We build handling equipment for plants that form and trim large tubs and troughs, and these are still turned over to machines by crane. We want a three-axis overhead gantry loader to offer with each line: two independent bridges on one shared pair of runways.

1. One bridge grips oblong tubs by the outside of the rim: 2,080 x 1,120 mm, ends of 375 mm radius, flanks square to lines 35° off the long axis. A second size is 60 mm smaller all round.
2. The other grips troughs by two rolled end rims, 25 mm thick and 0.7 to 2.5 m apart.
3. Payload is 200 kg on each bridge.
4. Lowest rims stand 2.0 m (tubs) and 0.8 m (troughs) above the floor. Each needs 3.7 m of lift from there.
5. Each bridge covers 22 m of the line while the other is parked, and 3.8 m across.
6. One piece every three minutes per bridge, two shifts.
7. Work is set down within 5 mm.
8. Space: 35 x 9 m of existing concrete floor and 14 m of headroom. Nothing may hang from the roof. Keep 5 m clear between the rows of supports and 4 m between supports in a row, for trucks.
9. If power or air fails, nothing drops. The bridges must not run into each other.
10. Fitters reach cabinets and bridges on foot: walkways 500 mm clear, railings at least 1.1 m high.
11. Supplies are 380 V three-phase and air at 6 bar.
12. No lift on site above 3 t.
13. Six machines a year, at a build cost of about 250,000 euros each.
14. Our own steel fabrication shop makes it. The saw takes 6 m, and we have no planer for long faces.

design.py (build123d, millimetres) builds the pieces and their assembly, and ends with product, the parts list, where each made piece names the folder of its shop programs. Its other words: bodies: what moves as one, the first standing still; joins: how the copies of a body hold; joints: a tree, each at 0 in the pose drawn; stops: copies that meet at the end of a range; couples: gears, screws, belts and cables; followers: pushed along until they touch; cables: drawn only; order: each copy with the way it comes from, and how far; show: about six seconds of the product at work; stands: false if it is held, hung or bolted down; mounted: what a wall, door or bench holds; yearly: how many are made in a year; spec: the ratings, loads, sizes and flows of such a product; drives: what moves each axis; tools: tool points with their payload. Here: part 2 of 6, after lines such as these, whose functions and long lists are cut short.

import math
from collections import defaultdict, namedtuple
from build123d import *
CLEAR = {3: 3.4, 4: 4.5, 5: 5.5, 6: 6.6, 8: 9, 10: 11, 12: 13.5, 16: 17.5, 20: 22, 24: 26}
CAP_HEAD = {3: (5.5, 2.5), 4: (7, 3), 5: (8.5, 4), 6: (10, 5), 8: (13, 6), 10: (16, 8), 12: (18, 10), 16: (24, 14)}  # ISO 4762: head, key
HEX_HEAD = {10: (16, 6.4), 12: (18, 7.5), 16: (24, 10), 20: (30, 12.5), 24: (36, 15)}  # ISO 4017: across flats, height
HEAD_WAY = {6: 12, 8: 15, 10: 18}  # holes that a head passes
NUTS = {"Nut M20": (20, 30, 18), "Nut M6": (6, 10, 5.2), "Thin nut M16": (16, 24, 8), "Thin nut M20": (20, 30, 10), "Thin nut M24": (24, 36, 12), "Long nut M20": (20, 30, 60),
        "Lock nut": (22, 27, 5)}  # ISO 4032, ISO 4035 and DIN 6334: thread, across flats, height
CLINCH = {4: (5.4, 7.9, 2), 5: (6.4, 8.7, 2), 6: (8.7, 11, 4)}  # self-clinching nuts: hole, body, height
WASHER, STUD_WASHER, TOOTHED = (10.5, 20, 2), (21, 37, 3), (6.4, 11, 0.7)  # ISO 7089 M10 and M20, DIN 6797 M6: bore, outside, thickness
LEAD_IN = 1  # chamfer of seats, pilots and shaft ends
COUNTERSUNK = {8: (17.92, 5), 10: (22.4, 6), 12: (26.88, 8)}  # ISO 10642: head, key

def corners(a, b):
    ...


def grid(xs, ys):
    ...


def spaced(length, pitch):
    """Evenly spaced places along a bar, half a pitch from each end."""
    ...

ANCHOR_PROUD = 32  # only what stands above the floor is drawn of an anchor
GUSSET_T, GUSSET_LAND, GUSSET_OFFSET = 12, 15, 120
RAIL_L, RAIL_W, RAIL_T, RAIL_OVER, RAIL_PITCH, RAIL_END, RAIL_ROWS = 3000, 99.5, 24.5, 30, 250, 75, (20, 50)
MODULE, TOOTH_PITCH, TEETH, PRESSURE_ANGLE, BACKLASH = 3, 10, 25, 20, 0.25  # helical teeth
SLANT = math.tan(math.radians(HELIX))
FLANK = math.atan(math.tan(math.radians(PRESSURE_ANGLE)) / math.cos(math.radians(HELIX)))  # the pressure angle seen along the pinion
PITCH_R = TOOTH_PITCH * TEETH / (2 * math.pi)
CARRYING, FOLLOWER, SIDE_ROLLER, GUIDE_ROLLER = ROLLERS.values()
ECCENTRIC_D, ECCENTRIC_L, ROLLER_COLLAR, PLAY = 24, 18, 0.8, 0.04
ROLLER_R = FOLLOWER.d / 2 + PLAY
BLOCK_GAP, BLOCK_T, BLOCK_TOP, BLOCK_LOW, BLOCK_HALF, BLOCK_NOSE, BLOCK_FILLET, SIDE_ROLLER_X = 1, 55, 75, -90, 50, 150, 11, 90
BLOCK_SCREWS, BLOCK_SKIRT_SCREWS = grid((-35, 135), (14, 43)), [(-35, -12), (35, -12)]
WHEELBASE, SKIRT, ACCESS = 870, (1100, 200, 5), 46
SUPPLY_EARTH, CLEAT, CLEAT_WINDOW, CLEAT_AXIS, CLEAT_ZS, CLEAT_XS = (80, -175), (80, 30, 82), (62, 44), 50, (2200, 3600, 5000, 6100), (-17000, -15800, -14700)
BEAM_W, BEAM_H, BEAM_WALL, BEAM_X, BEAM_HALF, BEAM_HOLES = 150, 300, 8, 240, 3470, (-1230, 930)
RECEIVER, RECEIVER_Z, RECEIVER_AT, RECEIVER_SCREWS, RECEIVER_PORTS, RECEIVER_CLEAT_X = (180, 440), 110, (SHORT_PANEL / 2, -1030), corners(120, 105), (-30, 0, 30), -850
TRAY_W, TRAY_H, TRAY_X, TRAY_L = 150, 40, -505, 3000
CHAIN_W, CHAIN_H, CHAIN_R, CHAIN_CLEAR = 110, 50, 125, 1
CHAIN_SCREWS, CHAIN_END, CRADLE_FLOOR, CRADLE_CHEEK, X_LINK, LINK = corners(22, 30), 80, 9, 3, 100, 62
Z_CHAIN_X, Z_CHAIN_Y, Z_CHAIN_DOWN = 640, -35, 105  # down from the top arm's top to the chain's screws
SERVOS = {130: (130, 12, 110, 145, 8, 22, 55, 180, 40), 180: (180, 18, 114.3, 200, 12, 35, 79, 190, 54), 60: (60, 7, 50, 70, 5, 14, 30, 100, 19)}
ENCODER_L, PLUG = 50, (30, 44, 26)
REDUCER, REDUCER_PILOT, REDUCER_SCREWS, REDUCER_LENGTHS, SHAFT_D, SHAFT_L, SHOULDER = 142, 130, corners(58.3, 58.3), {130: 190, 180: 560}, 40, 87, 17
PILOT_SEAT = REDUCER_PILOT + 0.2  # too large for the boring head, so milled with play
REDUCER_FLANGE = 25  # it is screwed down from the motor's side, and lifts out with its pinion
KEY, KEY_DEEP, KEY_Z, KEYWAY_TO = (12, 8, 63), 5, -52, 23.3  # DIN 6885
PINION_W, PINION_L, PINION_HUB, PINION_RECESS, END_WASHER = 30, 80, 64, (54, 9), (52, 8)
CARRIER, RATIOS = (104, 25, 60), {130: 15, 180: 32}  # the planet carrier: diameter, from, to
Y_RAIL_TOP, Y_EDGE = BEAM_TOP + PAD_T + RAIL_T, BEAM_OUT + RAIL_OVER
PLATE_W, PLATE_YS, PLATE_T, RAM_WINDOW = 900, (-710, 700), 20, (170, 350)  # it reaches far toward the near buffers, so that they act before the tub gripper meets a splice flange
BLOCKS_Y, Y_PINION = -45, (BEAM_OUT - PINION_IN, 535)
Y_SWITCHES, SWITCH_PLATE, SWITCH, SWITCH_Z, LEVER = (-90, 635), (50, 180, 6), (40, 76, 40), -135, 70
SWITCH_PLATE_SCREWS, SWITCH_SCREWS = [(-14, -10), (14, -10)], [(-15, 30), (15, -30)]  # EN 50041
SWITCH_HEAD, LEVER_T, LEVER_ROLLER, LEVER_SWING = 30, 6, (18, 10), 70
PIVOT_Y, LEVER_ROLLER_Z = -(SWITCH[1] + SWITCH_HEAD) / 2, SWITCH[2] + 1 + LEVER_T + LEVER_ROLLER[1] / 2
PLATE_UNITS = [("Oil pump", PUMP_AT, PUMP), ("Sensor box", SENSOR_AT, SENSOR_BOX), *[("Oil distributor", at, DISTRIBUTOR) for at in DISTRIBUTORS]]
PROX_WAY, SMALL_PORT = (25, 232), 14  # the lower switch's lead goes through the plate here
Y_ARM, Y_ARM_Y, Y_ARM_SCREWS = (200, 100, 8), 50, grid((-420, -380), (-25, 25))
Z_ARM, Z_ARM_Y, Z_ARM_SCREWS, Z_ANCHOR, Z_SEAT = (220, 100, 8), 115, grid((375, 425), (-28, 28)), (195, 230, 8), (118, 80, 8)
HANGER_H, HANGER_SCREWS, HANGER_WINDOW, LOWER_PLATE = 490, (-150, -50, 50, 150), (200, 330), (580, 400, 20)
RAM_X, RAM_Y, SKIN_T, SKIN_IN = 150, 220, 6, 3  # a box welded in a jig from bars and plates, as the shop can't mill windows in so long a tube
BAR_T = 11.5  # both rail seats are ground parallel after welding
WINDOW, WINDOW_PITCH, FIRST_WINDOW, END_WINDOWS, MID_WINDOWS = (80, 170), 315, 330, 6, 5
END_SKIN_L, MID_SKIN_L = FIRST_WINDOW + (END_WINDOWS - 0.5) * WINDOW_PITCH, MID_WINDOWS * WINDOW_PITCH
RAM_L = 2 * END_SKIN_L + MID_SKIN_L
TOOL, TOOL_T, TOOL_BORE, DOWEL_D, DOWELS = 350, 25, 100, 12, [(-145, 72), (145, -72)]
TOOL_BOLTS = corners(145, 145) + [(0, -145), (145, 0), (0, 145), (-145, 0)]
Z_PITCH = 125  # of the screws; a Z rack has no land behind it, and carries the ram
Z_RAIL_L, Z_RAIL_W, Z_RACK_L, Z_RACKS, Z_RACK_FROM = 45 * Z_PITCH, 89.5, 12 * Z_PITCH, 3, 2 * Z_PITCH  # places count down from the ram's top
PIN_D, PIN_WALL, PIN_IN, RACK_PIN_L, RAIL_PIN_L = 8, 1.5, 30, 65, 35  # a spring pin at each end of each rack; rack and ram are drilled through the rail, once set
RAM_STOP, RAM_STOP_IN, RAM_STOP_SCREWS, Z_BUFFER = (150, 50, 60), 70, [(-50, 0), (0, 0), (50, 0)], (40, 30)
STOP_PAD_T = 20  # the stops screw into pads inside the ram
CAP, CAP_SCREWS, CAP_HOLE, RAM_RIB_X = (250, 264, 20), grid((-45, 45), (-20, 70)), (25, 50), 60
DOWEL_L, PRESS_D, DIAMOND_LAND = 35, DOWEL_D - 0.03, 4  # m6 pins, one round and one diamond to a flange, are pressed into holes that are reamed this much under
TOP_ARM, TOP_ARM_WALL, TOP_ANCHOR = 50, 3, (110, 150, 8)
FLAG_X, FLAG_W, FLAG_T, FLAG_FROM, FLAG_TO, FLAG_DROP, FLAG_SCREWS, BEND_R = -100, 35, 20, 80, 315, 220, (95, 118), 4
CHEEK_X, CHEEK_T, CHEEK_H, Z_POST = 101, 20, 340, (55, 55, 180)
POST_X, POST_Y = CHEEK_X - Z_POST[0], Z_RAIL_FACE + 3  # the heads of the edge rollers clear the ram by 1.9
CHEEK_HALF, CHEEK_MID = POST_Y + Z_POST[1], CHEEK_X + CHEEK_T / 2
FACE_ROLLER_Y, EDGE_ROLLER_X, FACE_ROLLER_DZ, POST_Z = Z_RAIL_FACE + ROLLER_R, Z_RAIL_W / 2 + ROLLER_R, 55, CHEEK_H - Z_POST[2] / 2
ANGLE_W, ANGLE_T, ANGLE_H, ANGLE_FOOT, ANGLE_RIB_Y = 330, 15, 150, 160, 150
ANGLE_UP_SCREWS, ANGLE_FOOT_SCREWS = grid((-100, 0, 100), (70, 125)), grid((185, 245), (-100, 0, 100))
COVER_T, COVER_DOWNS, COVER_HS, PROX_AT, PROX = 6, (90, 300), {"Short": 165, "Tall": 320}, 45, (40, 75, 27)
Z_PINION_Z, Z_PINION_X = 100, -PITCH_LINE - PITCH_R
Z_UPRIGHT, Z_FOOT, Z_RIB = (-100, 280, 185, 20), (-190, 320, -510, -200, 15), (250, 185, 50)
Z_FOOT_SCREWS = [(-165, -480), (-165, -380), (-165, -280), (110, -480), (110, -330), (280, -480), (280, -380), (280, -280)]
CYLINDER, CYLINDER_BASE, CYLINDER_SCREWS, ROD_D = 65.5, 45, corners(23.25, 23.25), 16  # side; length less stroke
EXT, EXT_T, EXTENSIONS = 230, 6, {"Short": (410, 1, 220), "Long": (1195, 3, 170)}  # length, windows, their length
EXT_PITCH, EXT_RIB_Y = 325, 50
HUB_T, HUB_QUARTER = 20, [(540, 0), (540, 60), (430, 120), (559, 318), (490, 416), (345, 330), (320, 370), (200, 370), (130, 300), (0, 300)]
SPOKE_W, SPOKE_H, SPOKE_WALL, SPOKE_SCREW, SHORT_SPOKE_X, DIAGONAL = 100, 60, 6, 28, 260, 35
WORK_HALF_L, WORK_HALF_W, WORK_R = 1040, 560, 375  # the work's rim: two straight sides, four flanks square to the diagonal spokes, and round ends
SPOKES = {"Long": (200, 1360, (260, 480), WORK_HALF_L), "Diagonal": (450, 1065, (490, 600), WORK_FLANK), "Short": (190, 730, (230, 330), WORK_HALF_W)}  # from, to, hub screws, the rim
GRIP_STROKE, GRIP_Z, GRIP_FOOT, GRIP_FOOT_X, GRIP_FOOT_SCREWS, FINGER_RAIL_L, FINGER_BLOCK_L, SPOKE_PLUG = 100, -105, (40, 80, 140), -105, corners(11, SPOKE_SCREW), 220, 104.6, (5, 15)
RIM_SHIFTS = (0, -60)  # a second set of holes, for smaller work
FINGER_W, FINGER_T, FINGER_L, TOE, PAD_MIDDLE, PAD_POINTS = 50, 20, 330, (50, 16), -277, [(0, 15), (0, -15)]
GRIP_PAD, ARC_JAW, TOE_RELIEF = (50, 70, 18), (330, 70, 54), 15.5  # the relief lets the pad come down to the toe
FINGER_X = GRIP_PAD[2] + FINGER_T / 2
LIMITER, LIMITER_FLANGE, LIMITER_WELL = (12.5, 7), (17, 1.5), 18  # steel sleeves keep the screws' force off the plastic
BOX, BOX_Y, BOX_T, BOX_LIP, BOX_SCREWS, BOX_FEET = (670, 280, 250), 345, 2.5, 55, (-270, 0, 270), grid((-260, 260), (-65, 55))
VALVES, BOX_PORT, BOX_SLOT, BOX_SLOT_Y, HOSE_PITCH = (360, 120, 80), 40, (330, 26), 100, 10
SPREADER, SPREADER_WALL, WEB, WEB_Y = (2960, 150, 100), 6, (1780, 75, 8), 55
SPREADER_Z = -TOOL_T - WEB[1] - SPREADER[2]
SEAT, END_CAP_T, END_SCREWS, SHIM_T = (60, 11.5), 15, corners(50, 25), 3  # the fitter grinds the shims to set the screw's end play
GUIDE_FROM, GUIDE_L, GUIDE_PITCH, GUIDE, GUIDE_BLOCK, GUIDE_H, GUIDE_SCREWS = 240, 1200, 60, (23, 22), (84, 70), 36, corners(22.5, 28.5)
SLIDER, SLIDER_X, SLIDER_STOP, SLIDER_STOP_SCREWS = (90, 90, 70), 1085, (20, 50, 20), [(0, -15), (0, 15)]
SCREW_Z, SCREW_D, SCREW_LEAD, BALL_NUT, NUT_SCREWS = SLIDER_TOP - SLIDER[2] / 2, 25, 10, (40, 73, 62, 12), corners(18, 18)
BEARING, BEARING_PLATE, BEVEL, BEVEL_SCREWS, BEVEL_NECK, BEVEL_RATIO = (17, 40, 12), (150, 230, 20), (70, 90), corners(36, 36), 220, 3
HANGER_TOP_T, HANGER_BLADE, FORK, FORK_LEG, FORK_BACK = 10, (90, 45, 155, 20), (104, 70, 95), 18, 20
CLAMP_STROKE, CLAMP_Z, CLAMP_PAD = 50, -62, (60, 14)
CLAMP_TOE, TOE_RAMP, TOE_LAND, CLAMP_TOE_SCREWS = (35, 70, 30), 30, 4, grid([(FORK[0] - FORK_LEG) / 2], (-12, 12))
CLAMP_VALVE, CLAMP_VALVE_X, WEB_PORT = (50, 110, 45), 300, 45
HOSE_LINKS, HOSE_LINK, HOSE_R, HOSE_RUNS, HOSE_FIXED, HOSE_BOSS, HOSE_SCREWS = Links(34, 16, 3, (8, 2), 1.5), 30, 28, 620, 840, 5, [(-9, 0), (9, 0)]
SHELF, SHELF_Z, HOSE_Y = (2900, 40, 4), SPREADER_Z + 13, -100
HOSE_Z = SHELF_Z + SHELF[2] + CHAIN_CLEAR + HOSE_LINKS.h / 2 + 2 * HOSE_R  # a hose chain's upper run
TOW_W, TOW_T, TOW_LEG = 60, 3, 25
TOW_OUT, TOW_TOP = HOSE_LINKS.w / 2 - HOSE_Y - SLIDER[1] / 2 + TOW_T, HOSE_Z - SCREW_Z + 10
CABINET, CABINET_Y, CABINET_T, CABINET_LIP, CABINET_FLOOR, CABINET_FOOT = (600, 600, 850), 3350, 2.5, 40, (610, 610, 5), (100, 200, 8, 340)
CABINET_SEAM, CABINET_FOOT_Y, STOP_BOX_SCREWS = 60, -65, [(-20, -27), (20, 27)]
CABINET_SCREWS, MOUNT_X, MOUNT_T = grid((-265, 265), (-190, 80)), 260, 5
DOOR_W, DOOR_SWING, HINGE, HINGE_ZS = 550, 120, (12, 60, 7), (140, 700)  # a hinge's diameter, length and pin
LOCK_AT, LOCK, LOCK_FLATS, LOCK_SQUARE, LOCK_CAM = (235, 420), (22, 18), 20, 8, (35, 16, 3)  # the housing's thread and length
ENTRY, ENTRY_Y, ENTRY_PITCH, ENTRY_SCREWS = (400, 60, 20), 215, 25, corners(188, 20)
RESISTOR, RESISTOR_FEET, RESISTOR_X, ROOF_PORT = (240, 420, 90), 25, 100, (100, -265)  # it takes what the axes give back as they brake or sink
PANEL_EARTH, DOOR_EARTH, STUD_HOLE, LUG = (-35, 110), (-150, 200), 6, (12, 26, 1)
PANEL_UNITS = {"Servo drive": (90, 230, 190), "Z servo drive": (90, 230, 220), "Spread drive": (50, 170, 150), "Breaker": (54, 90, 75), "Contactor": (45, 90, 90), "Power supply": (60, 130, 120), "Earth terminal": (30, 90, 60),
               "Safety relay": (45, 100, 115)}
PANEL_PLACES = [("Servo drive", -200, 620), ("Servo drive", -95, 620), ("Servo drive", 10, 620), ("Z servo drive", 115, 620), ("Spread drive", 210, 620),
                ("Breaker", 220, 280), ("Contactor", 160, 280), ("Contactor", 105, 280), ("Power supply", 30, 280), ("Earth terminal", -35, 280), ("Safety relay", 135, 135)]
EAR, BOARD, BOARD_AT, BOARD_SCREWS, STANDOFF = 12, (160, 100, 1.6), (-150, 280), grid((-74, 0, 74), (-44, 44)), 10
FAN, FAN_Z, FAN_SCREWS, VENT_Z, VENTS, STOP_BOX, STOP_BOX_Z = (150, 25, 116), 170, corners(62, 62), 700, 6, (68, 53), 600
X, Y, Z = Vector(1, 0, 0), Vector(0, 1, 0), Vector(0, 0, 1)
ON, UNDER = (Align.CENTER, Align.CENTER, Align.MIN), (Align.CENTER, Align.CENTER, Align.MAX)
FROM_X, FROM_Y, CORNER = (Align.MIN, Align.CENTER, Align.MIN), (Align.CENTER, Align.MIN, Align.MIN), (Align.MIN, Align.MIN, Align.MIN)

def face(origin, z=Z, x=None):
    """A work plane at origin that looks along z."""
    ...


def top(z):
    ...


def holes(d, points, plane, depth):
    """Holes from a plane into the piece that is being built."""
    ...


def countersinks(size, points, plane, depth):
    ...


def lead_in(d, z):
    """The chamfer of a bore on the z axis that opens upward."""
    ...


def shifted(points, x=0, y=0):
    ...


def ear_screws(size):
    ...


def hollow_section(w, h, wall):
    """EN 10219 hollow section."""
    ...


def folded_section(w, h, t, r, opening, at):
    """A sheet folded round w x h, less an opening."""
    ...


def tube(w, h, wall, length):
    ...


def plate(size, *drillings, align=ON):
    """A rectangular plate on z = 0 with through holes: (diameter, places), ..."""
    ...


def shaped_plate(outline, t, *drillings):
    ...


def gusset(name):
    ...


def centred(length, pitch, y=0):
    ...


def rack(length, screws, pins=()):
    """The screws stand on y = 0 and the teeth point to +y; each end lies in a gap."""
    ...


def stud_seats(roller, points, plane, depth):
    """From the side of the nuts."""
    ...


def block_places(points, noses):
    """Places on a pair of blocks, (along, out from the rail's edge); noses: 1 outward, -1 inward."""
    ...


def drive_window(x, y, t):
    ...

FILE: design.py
def make_pinion():
    """Right-handed teeth from z = 0, hub above; the keyway and the middle of a tooth point to +x."""
    twist = math.degrees(SLANT * PINION_W / PITCH_R)
    base, root, tip = PITCH_R * math.cos(FLANK), PITCH_R - 1.25 * MODULE, PITCH_R + MODULE

    def half_tooth(r):
        roll = math.acos(min(base / r, 1))
        return (TOOTH_PITCH / 2 - BACKLASH) / (2 * PITCH_R) + math.tan(FLANK) - FLANK - math.tan(roll) + roll

    def point(r, turn):
        return r * math.cos(turn), r * math.sin(turn)

    radii = [base + (tip - base) * k / 5 for k in range(6)]
    with BuildPart() as pinion:
        with BuildSketch(mode=Mode.PRIVATE) as teeth:
            with BuildLine():
                for k in range(TEETH):
                    middle, step = 2 * math.pi * k / TEETH - math.radians(twist) / 2, 2 * math.pi / TEETH
                    rising, falling = ([point(r, middle + side * half_tooth(r)) for r in radii] for side in (-1, 1))
                    Line(point(root, middle - half_tooth(base)), rising[0])
                    Spline(*rising)
                    Line(rising[-1], falling[-1])
                    Spline(*falling[::-1])
                    Polyline(falling[0], point(root, middle + half_tooth(base)), point(root, middle + step - half_tooth(base)))
            make_face()
        add(Solid.extrude_linear_with_rotation(teeth.face(), (0, 0, 0), Z * PINION_W, twist))
        Cylinder(PINION_HUB / 2, PINION_L, align=ON)
        Cylinder(SHAFT_D / 2, PINION_L, align=ON, mode=Mode.SUBTRACT)
        Cylinder(PINION_RECESS[0] / 2, PINION_RECESS[1], align=ON, mode=Mode.SUBTRACT)
        lead_in(SHAFT_D, PINION_L)
        Box(KEYWAY_TO, KEY[0], PINION_L, align=FROM_X, mode=Mode.SUBTRACT)
    return pinion.part


def make_end_washer():
    d, t = END_WASHER
    with BuildPart() as washer:
        Cylinder(d / 2, t, align=ON)
        countersinks(12, [(0, 0)], top(t), t)
    return washer.part


def make_z_drive_upright():
    """Its origin is on the pinion's axis."""
    left, right, h, t = Z_UPRIGHT
    with BuildPart() as upright:
        with Locations((left, Z_FOOT[4] - Z_PINION_Z, 0)):
            Box(right - left, h, t, align=CORNER)
        chamfer(upright.edges().filter_by(Axis.Z).group_by(Axis.Y)[-1], 15)
        holes(PILOT_SEAT, [(0, 0)], top(t), t)
        lead_in(PILOT_SEAT, t)
        holes(10, REDUCER_SCREWS, top(t), t)
    return upright.part


def make_z_drive_foot():
    x0, x1, y0, y1, t = Z_FOOT
    return shaped_plate([(x0, y0), (x1, y0), (x1, y1), (x0, y1)], t, (CLEAR[12], Z_FOOT_SCREWS))


def make_z_drive_rib():
    (w, h, hole), land = Z_RIB, GUSSET_LAND
    return shaped_plate([(land, 0), (w, 0), (w, land), (4 * land, h - land), (0, h - land), (0, land)], GUSSET_T, (hole, [(w / 3, h / 3)]))


# ============================================================ Carriages and Z guide housings
PLATE_BLOCK_SCREWS = [(side * (Y_EDGE + out), BLOCKS_Y + along) for side in (-1, 1) for along, out in block_places(BLOCK_SCREWS, -1)]
PLATE_ANGLE_SCREWS = [(side * x, y) for side in (-1, 1) for x, y in ANGLE_FOOT_SCREWS]
PLATE_HANGER_SCREWS = grid((-CHEEK_MID, CHEEK_MID), HANGER_SCREWS)


def make_carriage_plate():
    t = PLATE_T
    with BuildPart() as deck:
        with Locations((0, PLATE_YS[0], 0)):
            Box(PLATE_W, PLATE_YS[1] - PLATE_YS[0], t, align=FROM_Y)
        Box(*RAM_WINDOW, t, align=ON, mode=Mode.SUBTRACT)
        drive_window(*Y_PINION, t)
        holes(CLEAR[10], PLATE_BLOCK_SCREWS, top(t), t)
        holes(ACCESS, [(side * (Y_EDGE + ROLLER_R), BLOCKS_Y + along) for side in (-1, 1) for along, _ in block_places([(SIDE_ROLLER_X, 0)], -1)], top(t), t)
        countersinks(10, PLATE_HANGER_SCREWS, top(t), t)
        holes(12, PLATE_ANGLE_SCREWS + Z_FOOT_SCREWS, top(t), t)
        holes(8, shifted(Y_ARM_SCREWS, y=Y_ARM_Y) + shifted(Z_ARM_SCREWS, y=Z_ARM_Y), top(t), t)
        holes(6, [point for _, at, size in PLATE_UNITS for point in shifted(ear_screws(size), *at)], top(t), t)
        holes(SMALL_PORT, [PROX_WAY], top(t), t)
        for y in Y_SWITCHES:
            holes(6, SWITCH_PLATE_SCREWS, face((PLATE_W / 2, y, t), X), 18)
    return deck.part


def make_y_chain_arm():
    with BuildPart() as arm:
        with Locations((TRAY_X - CHAIN_W / 2, 0, 0)):
            Box(*Y_ARM, align=FROM_X)
        holes(CLEAR[8], Y_ARM_SCREWS, top(Y_ARM[2]), Y_ARM[2])
        holes(6, shifted([(y, x) for x, y in CHAIN_SCREWS], TRAY_X), top(Y_ARM[2]), Y_ARM[2])
    return arm.part


Z_ANCHOR_X = Z_CHAIN_X - CHAIN_W / 2 - CHAIN_CLEAR - CRADLE_CHEEK - Z_ANCHOR[2] / 2


def make_z_chain_arm():
    with BuildPart() as arm:
        with Locations((Z_ANCHOR_X - Z_ARM[0], 0, 0)):
            Box(*Z_ARM, align=FROM_X)
        holes(CLEAR[8], Z_ARM_SCREWS, top(Z_ARM[2]), Z_ARM[2])
    return arm.part


def make_z_chain_anchor():
    return plate(Z_ANCHOR, align=CORNER)


def make_z_chain_seat():
    return plate(Z_SEAT, (CLEAR[6], [(y, x) for x, y in CHAIN_SCREWS]))


def make_hanger_wall():
    with BuildPart() as wall:
        Box(2 * CHEEK_HALF, HANGER_H, CHEEK_T, align=FROM_Y)
        with BuildSketch(), Locations((0, HANGER_H / 2)):
            RectangleRounded(*HANGER_WINDOW, 40)
        extrude(amount=CHEEK_T, mode=Mode.SUBTRACT)
        holes(10, grid(HANGER_SCREWS, [0]), face((0, HANGER_H, CHEEK_T / 2), Y), 26)
    return wall.part


def make_hanger_sheet():
    return plate((2 * CHEEK_X, HANGER_H - 20, COVER_T), align=FROM_Y)


def make_lower_plate():
    t = LOWER_PLATE[2]
    with BuildPart() as seat:
        Box(*LOWER_PLATE, align=ON)
        Box(*RAM_WINDOW, t, align=ON, mode=Mode.SUBTRACT)
        holes(12, PLATE_ANGLE_SCREWS, top(t), t)
    return seat.part


FACE_ROLLERS = grid((-FACE_ROLLER_Y, FACE_ROLLER_Y), (POST_Z - FACE_ROLLER_DZ, POST_Z + FACE_ROLLER_DZ))


def make_cheek_plate():
    with BuildPart() as cheek:
        Box(2 * CHEEK_HALF, CHEEK_H, CHEEK_T, align=FROM_Y)
        holes(FOLLOWER.well + 4, FACE_ROLLERS, top(CHEEK_T), CHEEK_T)
        holes(12, ANGLE_UP_SCREWS, top(CHEEK_T), CHEEK_T)
        holes(8, [(0, 0)], face((0, CHEEK_H, CHEEK_T / 2), Y), 24)
        for side in (-1, 1):
            holes(8, [(CHEEK_H - down, 0) for down in COVER_DOWNS], face((side * CHEEK_HALF, 0, CHEEK_T / 2), side * X, Y), 20)
    return cheek.part


def make_roller_post():
    """The corner next to the rail is on the z axis."""
    w, d, h = Z_POST
    with BuildPart() as post:
        with Locations((0, 0, -h / 2)):
            Box(w, d, h, align=CORNER)
        stud_seats(FOLLOWER, grid([FACE_ROLLER_Y - POST_Y], (-FACE_ROLLER_DZ, FACE_ROLLER_DZ)), face((w, 0, 0), X), w)
        stud_seats(SIDE_ROLLER, [(EDGE_ROLLER_X - POST_X, 0)], face((0, d, 0), Y), d)
    return post.part


def make_angle_upright():
    return plate((ANGLE_W, ANGLE_H, ANGLE_T), (CLEAR[12], shifted(ANGLE_UP_SCREWS, y=-ANGLE_T)), align=FROM_Y)


def make_angle_foot():
    return plate((ANGLE_FOOT, ANGLE_W, ANGLE_T), (CLEAR[12], shifted(ANGLE_FOOT_SCREWS, -CHEEK_X - CHEEK_T)), align=FROM_X)


def make_bracket_rib():
    return gusset("Bracket rib")


def cover_screws(kind):
    return grid((-CHEEK_MID, CHEEK_MID), [-down for down in COVER_DOWNS if down < COVER_HS[kind]])


PROX_SCREWS = [(0, -PROX[2]), (0, PROX[2])]


def end_cover(kind):
    """It hangs from y = 0, the housing's top."""
    with BuildPart() as cover:
        Box(2 * (CHEEK_X + CHEEK_T), COVER_HS[kind], COVER_T, align=(Align.CENTER, Align.MAX, Align.MIN))
        holes(CLEAR[8], cover_screws(kind), top(COVER_T), COVER_T)
        if kind == "Tall":
            holes(5, [point for side in (-1, 1) for point in shifted(PROX_SCREWS, side * FLAG_X, -PROX_AT)], top(COVER_T), COVER_T)
    return cover.part


def make_short_end_cover():
    return end_cover("Short")


def make_tall_end_cover():
    return end_cover("Tall")


# ============================================================ Rams
Z_SCREWS, Z_RACK_MIDDLES = spaced(Z_RAIL_L, Z_PITCH), [Z_RACK_FROM + down for down in spaced(Z_RACKS * Z_RACK_L, Z_RACK_L)]
RACK_PINS = (PIN_IN - Z_RACK_L / 2, Z_RACK_L / 2 - PIN_IN)
Z_PINS = [middle + x for middle in Z_RACK_MIDDLES for x in RACK_PINS]
SKIN_W, SKIN_X = RAM_Y - 2 * BAR_T, RAM_X / 2 - SKIN_IN


def make_ram_bar():
    return plate((RAM_L, RAM_X, BAR_T), (8, [(RAM_L / 2 - down, 0) for down in Z_SCREWS]), (PIN_D, [(RAM_L / 2 - down, 0) for down in Z_PINS]))


def window_plate(size, first, count, pitch, length, screws=()):
    with BuildPart() as skin:
        Box(*size, align=FROM_Y)
        with BuildSketch(), Locations(*[(0, first + k * pitch) for k in range(count)]):
            SlotOverall(length, WINDOW[0], rotation=90)
        extrude(amount=size[2], mode=Mode.SUBTRACT)
        if screws:
            holes(CLEAR[12], screws, top(size[2]), size[2])
    return skin.part


def make_ram_end_skin():
    return window_plate((SKIN_W, END_SKIN_L, SKIN_T), FIRST_WINDOW, END_WINDOWS, WINDOW_PITCH, WINDOW[1], shifted(RAM_STOP_SCREWS, y=RAM_STOP_IN))


def make_ram_mid_skin():
    return window_plate((SKIN_W, MID_SKIN_L, SKIN_T), WINDOW_PITCH / 2, MID_WINDOWS, WINDOW_PITCH, WINDOW[1])


def make_stop_pad():
    return plate((SKIN_W, RAM_STOP[1], STOP_PAD_T), (12, RAM_STOP_SCREWS))


def tool_flange(bolt, *more, dowel=DOWEL_D):
    return plate((TOOL, TOOL, TOOL_T), (bolt, TOOL_BOLTS), (TOOL_BORE, [(0, 0)]), (dowel, DOWELS), *more)


def make_ram_foot():
    return tool_flange(16, (8, grid([FLAG_X], FLAG_SCREWS)))


def make_ram_rib():
    return gusset("Ram rib")


def make_ram_head():
    return plate((2 * (SKIN_X - SKIN_T), SKIN_W, CAP[2]), (12, CAP_SCREWS), (CAP_HOLE[1], [(0, CAP_HOLE[0])]))


def make_ram_cap():
    return plate(CAP, (CLEAR[12], CAP_SCREWS), (CAP_HOLE[1], [(0, CAP_HOLE[0])]), (8, grid([FLAG_X], FLAG_SCREWS)))


TOP_ARM_L = Z_CHAIN_X + CHAIN_W / 2 + CAP[0] / 2 - 15


def make_top_arm():
    return tube(TOP_ARM, TOP_ARM, TOP_ARM_WALL, TOP_ARM_L)


def make_top_anchor():
    return plate(TOP_ANCHOR, (6, shifted([(y, x) for x, y in CHAIN_SCREWS], y=TOP_ANCHOR[1] - Z_CHAIN_DOWN)), align=FROM_Y)


def make_z_rail():
    with BuildPart() as rail:
        Box(Z_RAIL_L, Z_RAIL_W, RAIL_T, align=ON)
        upper_end = face((-Z_RAIL_L / 2, 0, RAIL_T))
        countersinks(8, grid(Z_SCREWS, [0]), upper_end, RAIL_T)
        holes(PIN_D, grid(Z_PINS, [0]), upper_end, RAIL_T)
    return rail.part


def make_z_rack():
    return rack(Z_RACK_L, centred(Z_RACK_L, Z_PITCH), grid(RACK_PINS, [0]))


def make_ram_stop():
    return plate(RAM_STOP, (CLEAR[12], RAM_STOP_SCREWS))


def make_limit_flag():
    """Its foot lies on y = 0; x runs away from the ram, and its leg rises along y."""
    with BuildPart() as flag:
        with BuildSketch():
            Polygon((FLAG_FROM, 0), (FLAG_TO, 0), (FLAG_TO, FLAG_DROP), (FLAG_TO - FLAG_W, FLAG_DROP), (FLAG_TO - FLAG_W, FLAG_W), (FLAG_FROM, FLAG_W), align=None)
        extrude(amount=FLAG_T)
        holes(CLEAR[8], grid(FLAG_SCREWS, [-FLAG_T / 2]), face((0, FLAG_W, 0), Y), FLAG_W)
    return flag.part


# ============================================================ Extensions and radial gripper
def make_extension_flange():
    return tool_flange(CLEAR[16], dowel=PRESS_D)


def extension_wall(kind):
    length, count, window = EXTENSIONS[kind]
    h = length - 2 * TOOL_T
    return window_plate((EXT - EXT_T - 3, h, EXT_T), (h - (count - 1) * EXT_PITCH) / 2, count, EXT_PITCH, window)


def make_short_extension_wall():
    return extension_wall("Short")


def make_long_extension_wall():
    return extension_wall("Long")


SPOKE_PLACES = ([("Long", Rot(0, 0, turn)) for turn in (0, 180)] + [("Diagonal", Rot(0, 0, turn)) for turn in (DIAGONAL, 180 - DIAGONAL, 180 + DIAGONAL, -DIAGONAL)]
                + [("Short", Pos(x, 0, 0) * Rot(0, 0, turn)) for turn in (90, -90) for x in (SHORT_SPOKE_X, -SHORT_SPOKE_X)])


def spoke_hub_screws(kind):
    return grid(SPOKES[kind][2], (-SPOKE_SCREW, SPOKE_SCREW))


FINGER_RAIL_SCREWS = centred(4 * GUIDE_PITCH, GUIDE_PITCH)


def spoke_screws(kind, points, x, shifts=RIM_SHIFTS):
    return sorted({point for shift in shifts for point in shifted(points, SPOKES[kind][3] + shift + x)})


def make_hub():
    half = HUB_QUARTER[1:-1] + [(-x, y) for x, y in HUB_QUARTER[-2:0:-1]]
    spokes = [tuple((place * Pos(x, y)).position)[:2] for kind, place in SPOKE_PLACES for x, y in spoke_hub_screws(kind)]
    return shaped_plate(half + [(-x, -y) for x, y in half], HUB_T, (16, TOOL_BOLTS), (TOOL_BORE, [(0, 0)]), (DOWEL_D, DOWELS), (10, spokes))


def spoke(kind):
    """Along x from the hub's middle. The screws bear on its floor, and pass the holes in its top."""
    start, end = SPOKES[kind][:2]
    with BuildPart() as arm:
        extrude(face((start, 0, SPOKE_H / 2), X) * hollow_section(SPOKE_W, SPOKE_H, SPOKE_WALL), end - start)
        for size, points in ((10, spoke_hub_screws(kind)), (8, spoke_screws(kind, GRIP_FOOT_SCREWS, GRIP_FOOT_X)), (6, spoke_screws(kind, FINGER_RAIL_SCREWS, FINGER_X))):
            holes(CLEAR[size], points, top(SPOKE_WALL), SPOKE_WALL)
            holes(HEAD_WAY[size], points, top(SPOKE_H), SPOKE_WALL)
        if kind == "Short":
            holes(6, [(BOX_Y + y, 0) for x, y in BOX_FEET if x > 0], top(SPOKE_H), SPOKE_WALL)
    return arm.part


def make_long_spoke():
    return spoke("Long")


def make_diagonal_spoke():
    return spoke("Diagonal")


def make_short_spoke():
    return spoke("Short")


def make_cylinder_foot():
    """It hangs from z = 0, and the rod passes along x."""
    t, _, h = GRIP_FOOT
    with BuildPart() as foot:
        Box(*GRIP_FOOT, align=UNDER)
        holes(8, GRIP_FOOT_SCREWS, top(0), 24)
        holes(ROD_D + 2, [(0, 0)], face((t / 2, 0, GRIP_Z), X), t)
        holes(CLEAR[8], CYLINDER_SCREWS, face((t / 2, 0, GRIP_Z), X), t)
    return foot.part


def make_finger():
    """It hangs along -y, with y = 0 in the spoke's underside; its toe points to +x."""
    (reach, toe), root = TOE, -GUIDE_H - HANGER_TOP_T
    tip, ledge = FINGER_T + reach, toe - FINGER_L
    with BuildPart() as finger:
        with BuildSketch():
            with BuildLine():
                sides = Polyline((FINGER_T, ledge + TOE_RELIEF), (FINGER_T, root), (0, root), (0, 10 - FINGER_L), (10, -FINGER_L), (tip, -FINGER_L), (tip, toe / 2 - FINGER_L), (tip - 12, ledge), (FINGER_T + TOE_RELIEF, ledge))
                RadiusArc(sides @ 1, sides @ 0, 11)
            make_face()
        extrude(amount=FINGER_W / 2, both=True)
        holes(CLEAR[10], [(GRIP_Z, 0)], face((FINGER_T, 0, 0), X), FINGER_T)
        holes(8, [(PAD_MIDDLE + y, 0) for _, y in PAD_POINTS], face((FINGER_T, 0, 0), X), FINGER_T)
    return finger.part


def limiter_seats(plane, t):
    holes(LIMITER[0], PAD_POINTS, plane, t)
    holes(LIMITER_WELL, PAD_POINTS, plane, t - LIMITER[1])


def make_grip_pad():
    with BuildPart() as pad:
        Box(*GRIP_PAD, align=ON)
        chamfer(pad.edges().filter_by(Axis.Z), 4)
        limiter_seats(top(GRIP_PAD[2]), GRIP_PAD[2])
    return pad.part


def make_arc_jaw():
    """Its back is on y = 0 and its face is hollow, to the radius of the work."""
    w, h, t = ARC_JAW
    with BuildPart() as jaw:
        with BuildSketch():
            Polygon((-w / 2, t - GRIP_PAD[2]), (-FINGER_W, 0), (FINGER_W, 0), (w / 2, t - GRIP_PAD[2]), (w / 2, t), (-w / 2, t), align=None)
            with Locations((0, GRIP_PAD[2] + WORK_R)):
                Circle(WORK_R, mode=Mode.SUBTRACT)
        extrude(amount=h / 2, both=True)
        limiter_seats(face((0, t, 0), Y), t)
    return jaw.part


TRAY_HALF = BOX[1] / 2 - BOX_T


def make_box_tray():
    """Along z, with its floor on y = 0."""
    with BuildPart() as tray:
        with BuildSketch(), Locations((0, BOX_LIP)):
            add(folded_section(2 * TRAY_HALF, 2 * BOX_LIP, BOX_T, BEND_R, (2 * BOX[1], 2 * BOX_LIP), (0, BOX_LIP)))
        extrude(amount=BOX[0] / 2, both=True)
        floor = face((0, BOX_T, 0), Y, Z)  # its x runs along the box, its y across
        holes(CLEAR[6], BOX_FEET, floor, BOX_T)
        holes(CLINCH[5][0], [(y, x) for x, y in ear_screws((VALVES[1], VALVES[0]))], floor, BOX_T)
        with BuildSketch(floor), Locations((0, BOX_SLOT_Y)):
            SlotOverall(*BOX_SLOT)
        extrude(amount=-BOX_T, mode=Mode.SUBTRACT)
        for side in (-1, 1):
            holes(CLINCH[5][0], grid(BOX_SCREWS, [0]), face((side * TRAY_HALF, BOX_LIP - 10, 0), side * X, Z), BOX_T)
    return tray.part


BOX_END_H = BOX[2] - 2 * BOX_T - 1
BOX_PORT_Y = 0.6 * BOX_END_H


def make_box_end():
    w, h, cut = TRAY_HALF - BOX_T, BOX_END_H, BEND_R + 2
    return shaped_plate([(cut - w, 0), (w - cut, 0), (w, cut), (w, h - cut), (w - cut, h), (cut - w, h), (-w, h - cut), (-w, cut)], BOX_T, (BOX_PORT, [(0, BOX_PORT_Y)]))


def make_box_cover():
    h = BOX[2] - BOX_LIP + 25
    with BuildPart() as cover:
        with BuildSketch(), Locations((0, BOX[2] - h)):
            add(folded_section(BOX[1], 2 * h, BOX_T, BEND_R, (2 * BOX[1], 2 * h), (0, -h)))
        extrude(amount=BOX[0] / 2, both=True)
        holes(CLEAR[5], grid(BOX_SCREWS, [0]), face((BOX[1] / 2, BOX_LIP - 10, 0), X, Z), BOX[1])
    return cover.part


# ============================================================ Spreader
def make_spreader_flange():
    return tool_flange(16)


def make_spreader_beam():
    length, w, h = SPREADER
    with BuildPart() as beam:
        extrude(hollow_section(w, h, SPREADER_WALL), length / 2, both=True)
        holes(5, ear_screws(CLAMP_VALVE), face((0, h / 2, CLAMP_VALVE_X), Y), SPREADER_WALL)
    return beam.part


def make_spreader_web():
    half, h = WEB[0] / 2, WEB[1]
    return shaped_plate([(-half, 0), (half, 0), (half, 10), (TOOL / 2, h), (-TOOL / 2, h), (-half, 10)], WEB[2], (WEB_PORT, [(0, h / 2)]))


def make_hose_shelf():
    return plate(SHELF)

def make_tow_bracket():
    """Its short leg lies on x = 0, the slider's side; its long leg rises along y to the hose chain."""
    h = TOW_TOP + TOW_LEG
    with BuildPart() as bracket:
        with BuildSketch():
            with Locations((TOW_OUT / 2, TOW_TOP)):
                add(folded_section(TOW_OUT, 2 * h, TOW_T, BEND_R, (2 * TOW_OUT, 2 * h), (0, h)))
            with Locations((0, TOW_LEG)):
                Rectangle(TOW_OUT, h, align=(Align.CENTER, Align.MIN), mode=Mode.SUBTRACT)
        extrude(amount=TOW_W / 2, both=True)
        holes(CLEAR[5], HOSE_SCREWS, face((TOW_T, 0, 0), X, Z), TOW_T)
        holes(CLEAR[10], HOSE_SCREWS, face((TOW_OUT, 0, 0), X, Z), TOW_T)  # for the key
        holes(CLEAR[4], HOSE_SCREWS, face((TOW_OUT, HOSE_Z - SCREW_Z, 0), X, Z), TOW_T)
    return bracket.part


GUIDE_HOLES = [GUIDE_FROM + x for x in spaced(GUIDE_L, GUIDE_PITCH)]
SLIDER_STOPS = (GUIDE_FROM - SLIDER_STOP[0] / 2, GUIDE_FROM + GUIDE_L + SLIDER_STOP[0] / 2)


def make_guide_seat():
    points = grid(GUIDE_HOLES, [0]) + [point for x in SLIDER_STOPS for point in shifted(SLIDER_STOP_SCREWS, x)]
    return plate((SPREADER[0] - 20, *SEAT), (6, [(side * x, y) for side in (-1, 1) for x, y in points]))


def make_slider_stop():
    return plate(SLIDER_STOP, (CLEAR[6], SLIDER_STOP_SCREWS))


def make_spreader_cap():
    return plate((*SPREADER[1:], END_CAP_T), (8, END_SCREWS), (20.5, [(0, 0)]))


def make_end_shim():
    return plate((*SPREADER[1:], SHIM_T), (CLEAR[8], END_SCREWS))


END_SCREWS_UP = SPREADER_Z + SPREADER[2] / 2 - SCREW_Z


def make_bearing_plate():
    """Its origin is on the screw's axis; the seat of a 6203 bearing opens upward."""
    w, h, t = BEARING_PLATE
    with BuildPart() as end:
        with Locations((0, END_SCREWS_UP + SPREADER[2] / 2 - h, 0)):
            Box(w, h, t, align=FROM_Y)
        chamfer(end.edges().filter_by(Axis.Z).group_by(Axis.Y)[0], 20)
        holes(BEARING[1], [(0, 0)], top(t), BEARING[2])
        holes(BEARING[1] - 6, [(0, 0)], top(t), t)
        lead_in(BEARING[1], t)
        holes(CLEAR[8], shifted(END_SCREWS, y=END_SCREWS_UP), top(t), t)
        holes(6, BEVEL_SCREWS, top(t), t)
    return end.part


def make_slider():
    """The nut's bore runs along z; the guide carriage sits on +y."""
    length, w, h = SLIDER
    with BuildPart() as slider:
        Box(w, h, length)
        holes(BALL_NUT[0], [(0, 0)], top(length / 2), length)
        lead_in(BALL_NUT[0], length / 2)
        holes(6, NUT_SCREWS, top(length / 2), 16)
        holes(CLEAR[8], [(y, x) for x, y in GUIDE_SCREWS], face((0, h / 2, 0), Y), h)
        for side in (-1, 1):
            holes(5, HOSE_SCREWS, face((side * w / 2, 0, 0), side * X, Z), 12)
    return slider.part


def make_hanger_top():
    return plate((*SLIDER[:2], HANGER_TOP_T), (CLEAR[8], GUIDE_SCREWS))


def make_hanger_blade():
    wide, narrow, h, t = HANGER_BLADE
    return shaped_plate([(-narrow / 2, -h), (narrow / 2, -h), (wide / 2 - 5, 0), (5 - wide / 2, 0)], t)


def make_clamp_fork():
    """It hangs from y = 0; the cylinder sits on its -x leg."""
    w, t, h = FORK
    with BuildPart() as fork:
        with BuildSketch():
            Rectangle(w, h, align=(Align.CENTER, Align.MAX))
            with Locations((0, -FORK_BACK)):
                RectangleRounded(w - 2 * FORK_LEG, 2 * h, 11, align=(Align.CENTER, Align.MAX), mode=Mode.SUBTRACT)
        extrude(amount=t / 2, both=True)
        leg = face((-w / 2, CLAMP_Z, 0), -X)
        holes(ROD_D + 2, [(0, 0)], leg, FORK_LEG)
        holes(6, CYLINDER_SCREWS, leg, FORK_LEG)
        holes(8, [(side * x, y) for side in (-1, 1) for x, y in CLAMP_TOE_SCREWS], face((0, -h, 0), -Y), 20)
    return fork.part


def make_clamp_toe():
    """It lies on z = 0, the end of the fork's +x leg."""
    (w, length, t), back = CLAMP_TOE, FORK[0] / 2
    ramp = round((t - TOE_LAND) * math.tan(math.radians(TOE_RAMP)))
    with BuildPart() as toe:
        with BuildSketch(Plane.XZ):
            Polygon((back - w, 0), (back, 0), (back, t), (back - w + ramp, t), (back - w, TOE_LAND), align=None)
        extrude(amount=length / 2, both=True)
        holes(CLEAR[8], CLAMP_TOE_SCREWS, top(t), t)
    return toe.part


def make_clamp_pad():
    d, t = CLAMP_PAD
    with BuildPart() as pad:
        Cylinder(d / 2, t, align=ON)
        holes(10, [(0, 0)], top(t), t)
    return pad.part


# ============================================================ Bridge cabinets
SHELL_H = CABINET[2] - CABINET_FLOOR[2] - CABINET_T


def make_cabinet_foot():
    w, h, wall, length = CABINET_FOOT
    with BuildPart() as foot:
        extrude(hollow_section(w, h, wall), length / 2, both=True)
        holes(8, grid((CABINET_SCREWS[0][0] + BEAM_X, -CABINET_SCREWS[0][0] - BEAM_X), [y - CABINET_FOOT_Y for _, y in CABINET_SCREWS[:2]]), face((0, h / 2, 0), Y), wall)
    return foot.part


def make_cabinet_floor():
    t = CABINET_FLOOR[2]
    with BuildPart() as floor:
        Box(*CABINET_FLOOR, align=ON)
        with Locations((0, ENTRY_Y, 0)):
            Box(ENTRY[0] - 44, ENTRY[1] - 24, t, align=ON, mode=Mode.SUBTRACT)
        holes(CLEAR[8], CABINET_SCREWS, top(t), t)
        holes(5, shifted(ENTRY_SCREWS, y=ENTRY_Y), top(t), t)
    return floor.part


def cabinet_walls():
    """Back, sides and two lips; they are open toward -x. The brake can't close so deep a U, so one side is welded on"""
    d, w, _ = CABINET
    return folded_section(d, w, CABINET_T, BEND_R, (4 * CABINET_T, w - 2 * CABINET_LIP), (-d / 2, 0))


def welded_side(mode):
    d, w, h = CABINET
    with Locations((-CABINET_SEAM, -w / 2)):
        Box(d, w, h, align=ON, mode=mode)


def make_cabinet_shell():
    with BuildPart() as shell:
        extrude(cabinet_walls(), SHELL_H)
        welded_side(Mode.SUBTRACT)
        fan_side = face((0, CABINET[1] / 2, FAN_Z), Y)
        holes(FAN[2], [(0, 0)], fan_side, CABINET_T)
        holes(CLINCH[4][0], FAN_SCREWS, fan_side, CABINET_T)
    return shell.part


def make_cabinet_side():
    with BuildPart() as side:
        extrude(cabinet_walls(), SHELL_H)
        welded_side(Mode.INTERSECT)
        with BuildSketch(face((0, -CABINET[1] / 2, VENT_Z), -Y)), GridLocations(0, 20, 1, VENTS):
            SlotOverall(200, 8)
        extrude(amount=-CABINET_T, mode=Mode.SUBTRACT)
    return side.part


def make_cabinet_roof():
    return plate((CABINET[0] + 10, CABINET[1] + 10, CABINET_T), (CLINCH[5][0], shifted(ear_screws(RESISTOR), RESISTOR_X)), (SMALL_PORT, [ROOF_PORT]))


def make_cabinet_door():
    with BuildPart() as door:
        with Locations((0, 1, 0)):
            Box(DOOR_W, SHELL_H - 2, CABINET_T, align=FROM_Y)
        with BuildSketch(), Locations(LOCK_AT):
            Circle(LOCK[0] / 2 + 0.25)
            Rectangle(2 * LOCK[0], LOCK_FLATS + 0.3, mode=Mode.INTERSECT)
        extrude(amount=CABINET_T, mode=Mode.SUBTRACT)
        holes(CLINCH[4][0], shifted(STOP_BOX_SCREWS, y=STOP_BOX_Z), top(CABINET_T), CABINET_T)
        holes(STUD_HOLE, [DOOR_EARTH], top(CABINET_T), CABINET_T)
        holes(SMALL_PORT, [(0, STOP_BOX_Z)], top(CABINET_T), CABINET_T)
    return door.part


def make_mounting_plate():
    with BuildPart() as mount:
        with Locations((0, 60, 0)):
            Box(CABINET[1] - 2 * CABINET_T, SHELL_H - 90, MOUNT_T, align=FROM_Y)
        holes(5, [point for name, x, y in PANEL_PLACES for point in shifted(ear_screws(PANEL_UNITS[name]), x, y)], top(MOUNT_T), MOUNT_T)
        holes(3, shifted(BOARD_SCREWS, *BOARD_AT), top(MOUNT_T), MOUNT_T)
        holes(6, [PANEL_EARTH], top(MOUNT_T), MOUNT_T)
    return mount.part


def make_brake_board():
    return plate(BOARD, (3.2, BOARD_SCREWS))


# ============================================================ Bought parts
def make_cap_screw(d, length):
    head, key = CAP_HEAD[d]
    with BuildPart() as screw:
        Cylinder(head / 2, d, align=ON)
        Cylinder(d / 2, length, align=UNDER)
        with BuildSketch(top(d)):
            RegularPolygon(key / 2, 6, major_radius=False)
        extrude(amount=-0.55 * d, mode=Mode.SUBTRACT)
    return screw.part


def make_hex_bolt(d, length):
    flats, h = HEX_HEAD[d]
    with BuildPart() as bolt:
        with BuildSketch():
            RegularPolygon(flats / 2, 6, major_radius=False)
        extrude(amount=h)
        Cylinder(d / 2, length, align=UNDER)
    return bolt.part


def make_button_screw(length):
    with BuildPart() as screw:
        Cylinder(5.25, 1.3, align=ON)
        with Locations(top(1.3)):
            Cone(4.75, 2.6, 2, align=ON)
        Cylinder(3, length, align=UNDER)
        with BuildSketch(top(3.3)):
            RegularPolygon(2, 6, major_radius=False)
        extrude(amount=-2, mode=Mode.SUBTRACT)
    return screw.part


def make_countersunk_screw(d, length):
    head, key = COUNTERSUNK[d]
    with BuildPart() as screw:
        Cone(d / 2, head / 2, (head - d) / 2, align=UNDER)
        Cylinder(d / 2, length, align=UNDER)
        with BuildSketch():
            RegularPolygon(key / 2, 6, major_radius=False)
        extrude(amount=-0.36 * d, mode=Mode.SUBTRACT)
    return screw.part


def make_nut(name):
    d, flats, h = NUTS[name]
    with BuildPart() as nut:
        with BuildSketch():
            RegularPolygon(flats / 2, 6, major_radius=False)
            Circle(d / 2, mode=Mode.SUBTRACT)
        extrude(amount=h)
    return nut.part


def make_clinch_nut(d):
    shank, body, h = CLINCH[d]
    with BuildPart() as nut:
        Cylinder(body / 2, h, align=ON)
        Cylinder(shank / 2, 0.9, align=UNDER)
        holes(d, [(0, 0)], top(h), h + 1)
    return nut.part


def make_washer(bore, d, t):
    with BuildPart() as washer:
        Cylinder(d / 2, t, align=ON)
        holes(bore, [(0, 0)], top(t), t)
    return washer.part


def make_compression_limiter():
    (d, length), (flange, t) = LIMITER, LIMITER_FLANGE
    with BuildPart() as sleeve:
        Cylinder(flange / 2, t, align=ON)
        Cylinder(d / 2 - 0.15, length, align=UNDER)
        holes(8.4, [(0, 0)], top(t), length + t)
    return sleeve.part


def make_dowel(diamond=False):
    """The upper half of a diamond pin is relieved toward +x and -x, where the other pin lies."""
    r = DOWEL_D / 2
    with BuildPart() as dowel:
        Cylinder(r, DOWEL_L, align=ON)
        chamfer(dowel.edges().filter_by(GeomType.CIRCLE), LEAD_IN)
        if diamond:
            with BuildSketch(top(DOWEL_L)):
                Rectangle(3 * r, 3 * r)
                Polygon((r - 1.5, 0), (DIAMOND_LAND / 2, r), (0, r + 1), (-DIAMOND_LAND / 2, r), (1.5 - r, 0), (-DIAMOND_LAND / 2, -r), (0, -r - 1), (DIAMOND_LAND / 2, -r), mode=Mode.SUBTRACT)
            extrude(amount=-DOWEL_L / 2, mode=Mode.SUBTRACT)
    return dowel.part


def make_spring_pin(length):
    with BuildPart() as pin:
        Cylinder(PIN_D / 2, length, align=ON)
        chamfer(pin.edges().filter_by(GeomType.CIRCLE), LEAD_IN / 2)
        holes(PIN_D - 2 * PIN_WALL, [(0, 0)], top(length), length)
        Box(PIN_D, 1, length, align=FROM_X, mode=Mode.SUBTRACT)
    return pin.part


def make_anchor(grip):
    """Rod, washer and nut, from the floor up."""
    with BuildPart() as anchor:
        Cylinder(10, grip + ANCHOR_PROUD, align=ON)
        with Locations(top(grip)):
            Cylinder(STUD_WASHER[1] / 2, STUD_WASHER[2], align=ON)
        with Locations(top(grip + STUD_WASHER[2])):
            add(make_nut("Nut M20"))
    return anchor.part


def make_earth_stud():
    with BuildPart() as stud:
        Cylinder(3, 16, align=ON)
    return stud.part


def make_earth_lug():
    """Its barrel points along +y."""
    w, reach, t = LUG
    with BuildPart() as lug:
        Cylinder(w / 2, t, align=ON)
        Box(w / 2, reach, t, align=FROM_Y)
        with Locations((0, reach / 2, 0)):
            Box(w / 2, reach / 2, w / 2, align=FROM_Y)
        holes(CLEAR[6], [(0, 0)], top(t), t)
    return lug.part


def make_grommet(hole, t):
    """It sits in a sheet whose outer face is z = 0."""
    with BuildPart() as grommet:
        Cylinder(hole / 2 + 2, 2, align=ON)
        with Locations(top(-t)):
            Cone(hole / 2 - 1, hole / 2 + 1, 2, align=UNDER)
        Cylinder(hole / 2, t, align=UNDER)
        holes(hole - 5, [(0, 0)], top(2), t + 4)
    return grommet.part


def make_cable_bush(hole):
    with BuildPart() as bush:
        Cylinder(hole / 2 + 4, 2, align=ON)
        Cylinder(hole / 2 + 0.02, PLATE_T, align=UNDER)
        holes(hole - 5, [(0, 0)], top(2), PLATE_T + 2)
    return bush.part


def make_cable_cleat():
    """The cables pass along y."""
    with BuildPart() as cleat:
        Box(*CLEAT, align=ON)
        with Locations(top(CLEAT_AXIS)):
            Box(CLEAT_WINDOW[0], CLEAT[1], CLEAT_WINDOW[1], mode=Mode.SUBTRACT)
    return cleat.part


def make_standoff():
    with BuildPart() as standoff:
        with BuildSketch():
            RegularPolygon(2.75, 6, major_radius=False)
        extrude(amount=STANDOFF)
        Cylinder(1.5, 6, align=UNDER)
        holes(3, [(0, 0)], top(STANDOFF), 7)
    return standoff.part


def make_stud_roller(roller):
    """Its collar sits on z = 0, with the roller above; a key fits either end of the stud."""
    head = roller.w + 2 * ROLLER_COLLAR
    with BuildPart() as follower:
        with Locations(top(ROLLER_COLLAR)):
            Cylinder(roller.d / 2, roller.w, align=ON)
        Cylinder(roller.collar / 2, head, align=ON)
        if roller is FOLLOWER:
            Cylinder(ECCENTRIC_D / 2 - 0.01, ECCENTRIC_L, align=UNDER)
            chamfer(follower.edges().sort_by(Axis.Z)[0], LEAD_IN)
        Cylinder(roller.stud / 2 - 0.01, roller.plain, align=UNDER)
        with Locations(top(-roller.plain)):
            Cylinder(roller.stud / 2, roller.length - roller.plain, align=UNDER)
        chamfer(follower.edges().sort_by(Axis.Z)[0], LEAD_IN)
        with BuildSketch(top(-roller.length), top(head - 6)):
            RegularPolygon(4, 6, major_radius=False)
        extrude(amount=6, mode=Mode.SUBTRACT)
    return follower.part


def make_buffer(d, length, stud, stud_length):
    with BuildPart() as buffer:
        Cylinder(d / 2, length, align=ON)
        fillet(buffer.edges().sort_by(Axis.Z)[-1], d / 6)
        Cylinder(stud / 2, stud_length, align=UNDER)
    return buffer.part


def servo_screws(frame):
    return corners(*[SERVOS[frame][3] / math.sqrt(8)] * 2)


def servo_plug(frame):
    """The mouth of the motor's plug, which looks along +x."""
    return Vector(frame / 2 + PLUG[2], 0, SERVOS[frame][7] - PLUG[1] / 2)


def lifting_eye(y, z):
    with Locations(face((0, y + math.copysign(12, y), z), X)):
        Torus(14, 4)


def make_servo_case(frame):
    """Stator, bearings, brake and encoder in their case. The flange sits on z = 0, and the shaft points down."""
    side, flange, pilot, _, screw, shaft, _, length, relief = SERVOS[frame]
    with BuildPart() as case:
        Box(side, side, length, align=ON)
        chamfer(case.edges().filter_by(Axis.Z), relief)
        with BuildSketch():
            RectangleRounded(side, side, side / 16)
        extrude(amount=flange)
        Cylinder(pilot / 2 - 0.01, 3, align=UNDER)
        chamfer(case.edges().sort_by(Axis.Z)[0], LEAD_IN / 2)
        with Locations(top(length)):
            Cylinder(0.35 * side, ENCODER_L, align=ON)
        chamfer(case.edges().sort_by(Axis.Z)[-1], 4)
        with Locations(face((side / 2, 0, servo_plug(frame).Z), X)):
            Box(PLUG[0] * 0.7, PLUG[1], 8, align=ON)
            Cylinder(10, PLUG[2], align=ON)
        if frame > REDUCER:
            lifting_eye(-side / 2, length / 3)
        holes(CLEAR[screw], servo_screws(frame), top(flange), flange)
        holes(shaft + 0.06, [(0, 0)], top(length + 20), length + 23)
        for d, start, end in rotor_steps(frame):
            holes(d + 1, [(0, 0)], top(end + 0.05), end - start + 0.1)
    return case.part


def rotor_steps(frame):
    """Magnet stack, brake disc and encoder disc: diameter, from, to."""
    length = SERVOS[frame][7]
    return [(0.5 * frame, 0.15 * length, 0.65 * length), (0.6 * frame, 0.8 * length, 0.8 * length + 5), (0.45 * frame, length + 10, length + 13)]


def shaft_key(d):
    """A DIN 6885 key's width, and how far it stands from the axis."""
    return {12: (4, 7.5), 14: (5, 9), 22: (6, 13.5), 35: (10, 20.5)}[d]


def make_servo_rotor(frame):
    shaft, reach, length = SERVOS[frame][5:8]
    with BuildPart() as rotor:
        with Locations(top(-reach)):
            Cylinder(shaft / 2, reach + length + 18, align=ON)
            chamfer(rotor.edges().sort_by(Axis.Z)[0], LEAD_IN)
            Box(shaft_key(shaft)[1], shaft_key(shaft)[0], reach - 10, align=FROM_X)
        for d, start, end in rotor_steps(frame):
            with Locations(top(start)):
                Cylinder(d / 2, end - start, align=ON)
    return rotor.part


def input_hub(frame):
    """The reducer's input hub: diameter, and how far its foot lies under the motor's flange."""
    return SERVOS[frame][5] + 20, SERVOS[frame][6] + 8


def motor_seat(frame, z):
    """Pilot, tapped holes and the room for the input hub, in a reducer's case."""
    pilot, _, screw = SERVOS[frame][2:5]
    d, deep = input_hub(frame)
    holes(pilot, [(0, 0)], top(z), 4)
    holes(screw, servo_screws(frame), top(z), 2.2 * screw)
    holes(d + 0.06, [(0, 0)], top(z), deep + 0.05)
    holes(d + 9, [(0, 0)], top(z - deep + 8.05), 8.1)


def make_reducer_case(frame):
    """The output flange sits on z = 0; the motor's seat is on top."""
    length, adapter = REDUCER_LENGTHS[frame], frame / 3
    with BuildPart() as case:
        with BuildSketch():
            RectangleRounded(REDUCER, REDUCER, 10)
        extrude(amount=REDUCER_FLANGE)
        Cylinder(REDUCER / 2 - 1, length, align=ON)
        if frame > REDUCER:
            with Locations(top(length - 200)):
                Cylinder(frame / 2 - 10, 200, align=ON)
            lifting_eye(frame / 2 - 10, length - 170)
        with BuildSketch(top(length)):
            RectangleRounded(max(frame, REDUCER), max(frame, REDUCER), 10)
        extrude(amount=-adapter)
        Cylinder(REDUCER_PILOT / 2 - 0.01, 12, align=UNDER)
        holes(CLEAR[10], REDUCER_SCREWS, top(REDUCER_FLANGE), REDUCER_FLANGE)
        holes(55.06, [(0, 0)], top(CARRIER[1]), CARRIER[1] + 12)
        holes(CARRIER[0] + 2, [(0, 0)], top(CARRIER[2] + 0.05), CARRIER[2] - CARRIER[1] + 0.1)
        holes(26, [(0, 0)], top(length), length - CARRIER[2])
        motor_seat(frame, length)
    return case.part


def make_reducer_input(frame, sun):
    """Hub and sun shaft; the motor's flange is on z = 0, and the shaft ends at z = -sun."""
    shaft, reach = SERVOS[frame][5:7]
    d, deep = input_hub(frame)
    with BuildPart() as hub:
        with Locations(top(-deep)):
            Cylinder(d / 2, deep - 8, align=ON)
            Cylinder(d / 2 + 4, 8, align=ON)
            Cylinder(min(shaft, 24) / 2, sun - deep, align=UNDER)
        holes(shaft, [(0, 0)], top(0), reach)
        with Locations(top(-reach)):
            Box(shaft_key(shaft)[1] + 0.3, shaft_key(shaft)[0], reach, align=FROM_X, mode=Mode.SUBTRACT)
    return hub.part


def key_outline():
    with BuildSketch() as outline:
        SlotOverall(KEY[2], KEY[0], rotation=90)
    return outline.sketch


def make_reducer_output():
    with BuildPart() as shaft:
        with Locations(top(-SHOULDER)):
            Cylinder(27.5, SHOULDER + CARRIER[1], align=ON)
        with Locations(top(CARRIER[1])):
            Cylinder(CARRIER[0] / 2, CARRIER[2] - CARRIER[1], align=ON)
        Cylinder(SHAFT_D / 2 - 0.01, SHAFT_L, align=UNDER)
        chamfer(shaft.edges().sort_by(Axis.Z)[0], LEAD_IN)
        extrude(face((SHAFT_D / 2 - KEY_DEEP, 0, KEY_Z), X) * key_outline(), KEY[1], mode=Mode.SUBTRACT)
        holes(12, [(0, 0)], face((0, 0, -SHAFT_L), -Z), 28)
        holes(25, [(0, 0)], top(CARRIER[2]), 26)  # the sun runs in the carrier
    return shaft.part


def make_parallel_key():
    with BuildPart() as key:
        extrude(key_outline(), KEY[1])
    return key.part


def make_lever_switch():
    """Its back sits on z = 0, and its head hangs along -y."""
    t = SWITCH[2]
    with BuildPart() as switch:
        Box(*SWITCH, align=ON)
        with Locations((0, PIVOT_Y, 0)):
            Box(SWITCH_HEAD, SWITCH_HEAD, t, align=ON)
        holes(CLEAR[5], SWITCH_SCREWS, top(t), t)
        holes(8.06, [(0, PIVOT_Y)], top(t), t / 2)
        holes(15, [(0, PIVOT_Y)], top(t / 2 + 4.05), 4.1)
    return switch.part


def make_switch_lever():
    """Its shaft is the z axis."""
    t, (d, w) = SWITCH[2], LEVER_ROLLER
    with BuildPart() as lever:
        with Locations(top(t / 2)):
            Cylinder(7, 4, align=ON)
            Cylinder(4, t / 2 + 2, align=ON)
        with BuildSketch(top(t + 1)), Locations((0, -LEVER / 2)):
            SlotCenterToCenter(LEVER, 12, rotation=90)
        extrude(amount=LEVER_T)
        with Locations((0, -LEVER, LEVER_ROLLER_Z)):
            Cylinder(d / 2, w)
    return lever.part


def make_range_sensor():
    """It looks along +x."""
    w, _, t = SWITCH
    with BuildPart() as sensor:
        Box(*SWITCH, align=ON)
        with Locations(face((w / 2, 0, t / 2), X)):
            Cylinder(14, 4, align=ON)
        holes(CLEAR[5], SWITCH_SCREWS, top(t), t)
    return sensor.part


def make_reflector():
    """It faces -x."""
    w, h, t = SWITCH
    with BuildPart() as reflector:
        Box(*SWITCH, align=ON)
        with Locations(face((-w / 2, 0, t / 2), -X)):
            Box(h, t, 6, align=ON)
            with Locations(top(6)):
                Box(100, 100, 6, align=ON)
        holes(CLEAR[5], SWITCH_SCREWS, top(t), t)
    return reflector.part


def make_air_receiver():
    """It lies along x on two saddles; inlet, pressure switch and outlet are at its -x end."""
    (d, length), (x, y) = RECEIVER, RECEIVER_SCREWS[2]
    with BuildPart() as tank:
        with Locations(face((0, 0, RECEIVER_Z), X)):
            Cylinder(d / 2, length)
        fillet(tank.edges().filter_by(GeomType.CIRCLE), d / 4)
        with Locations(face((-length / 2, 0, RECEIVER_Z), -X)), Locations(*grid(RECEIVER_PORTS, [0])):
            Cylinder(11, 20, align=ON)
        with Locations((-x, 0), (x, 0)):
            Box(30, 2 * y + 24, 3, align=ON)
            Box(30, d / 2, RECEIVER_Z, align=ON)
        holes(CLEAR[6], RECEIVER_SCREWS, top(3), 3)
    return tank.part
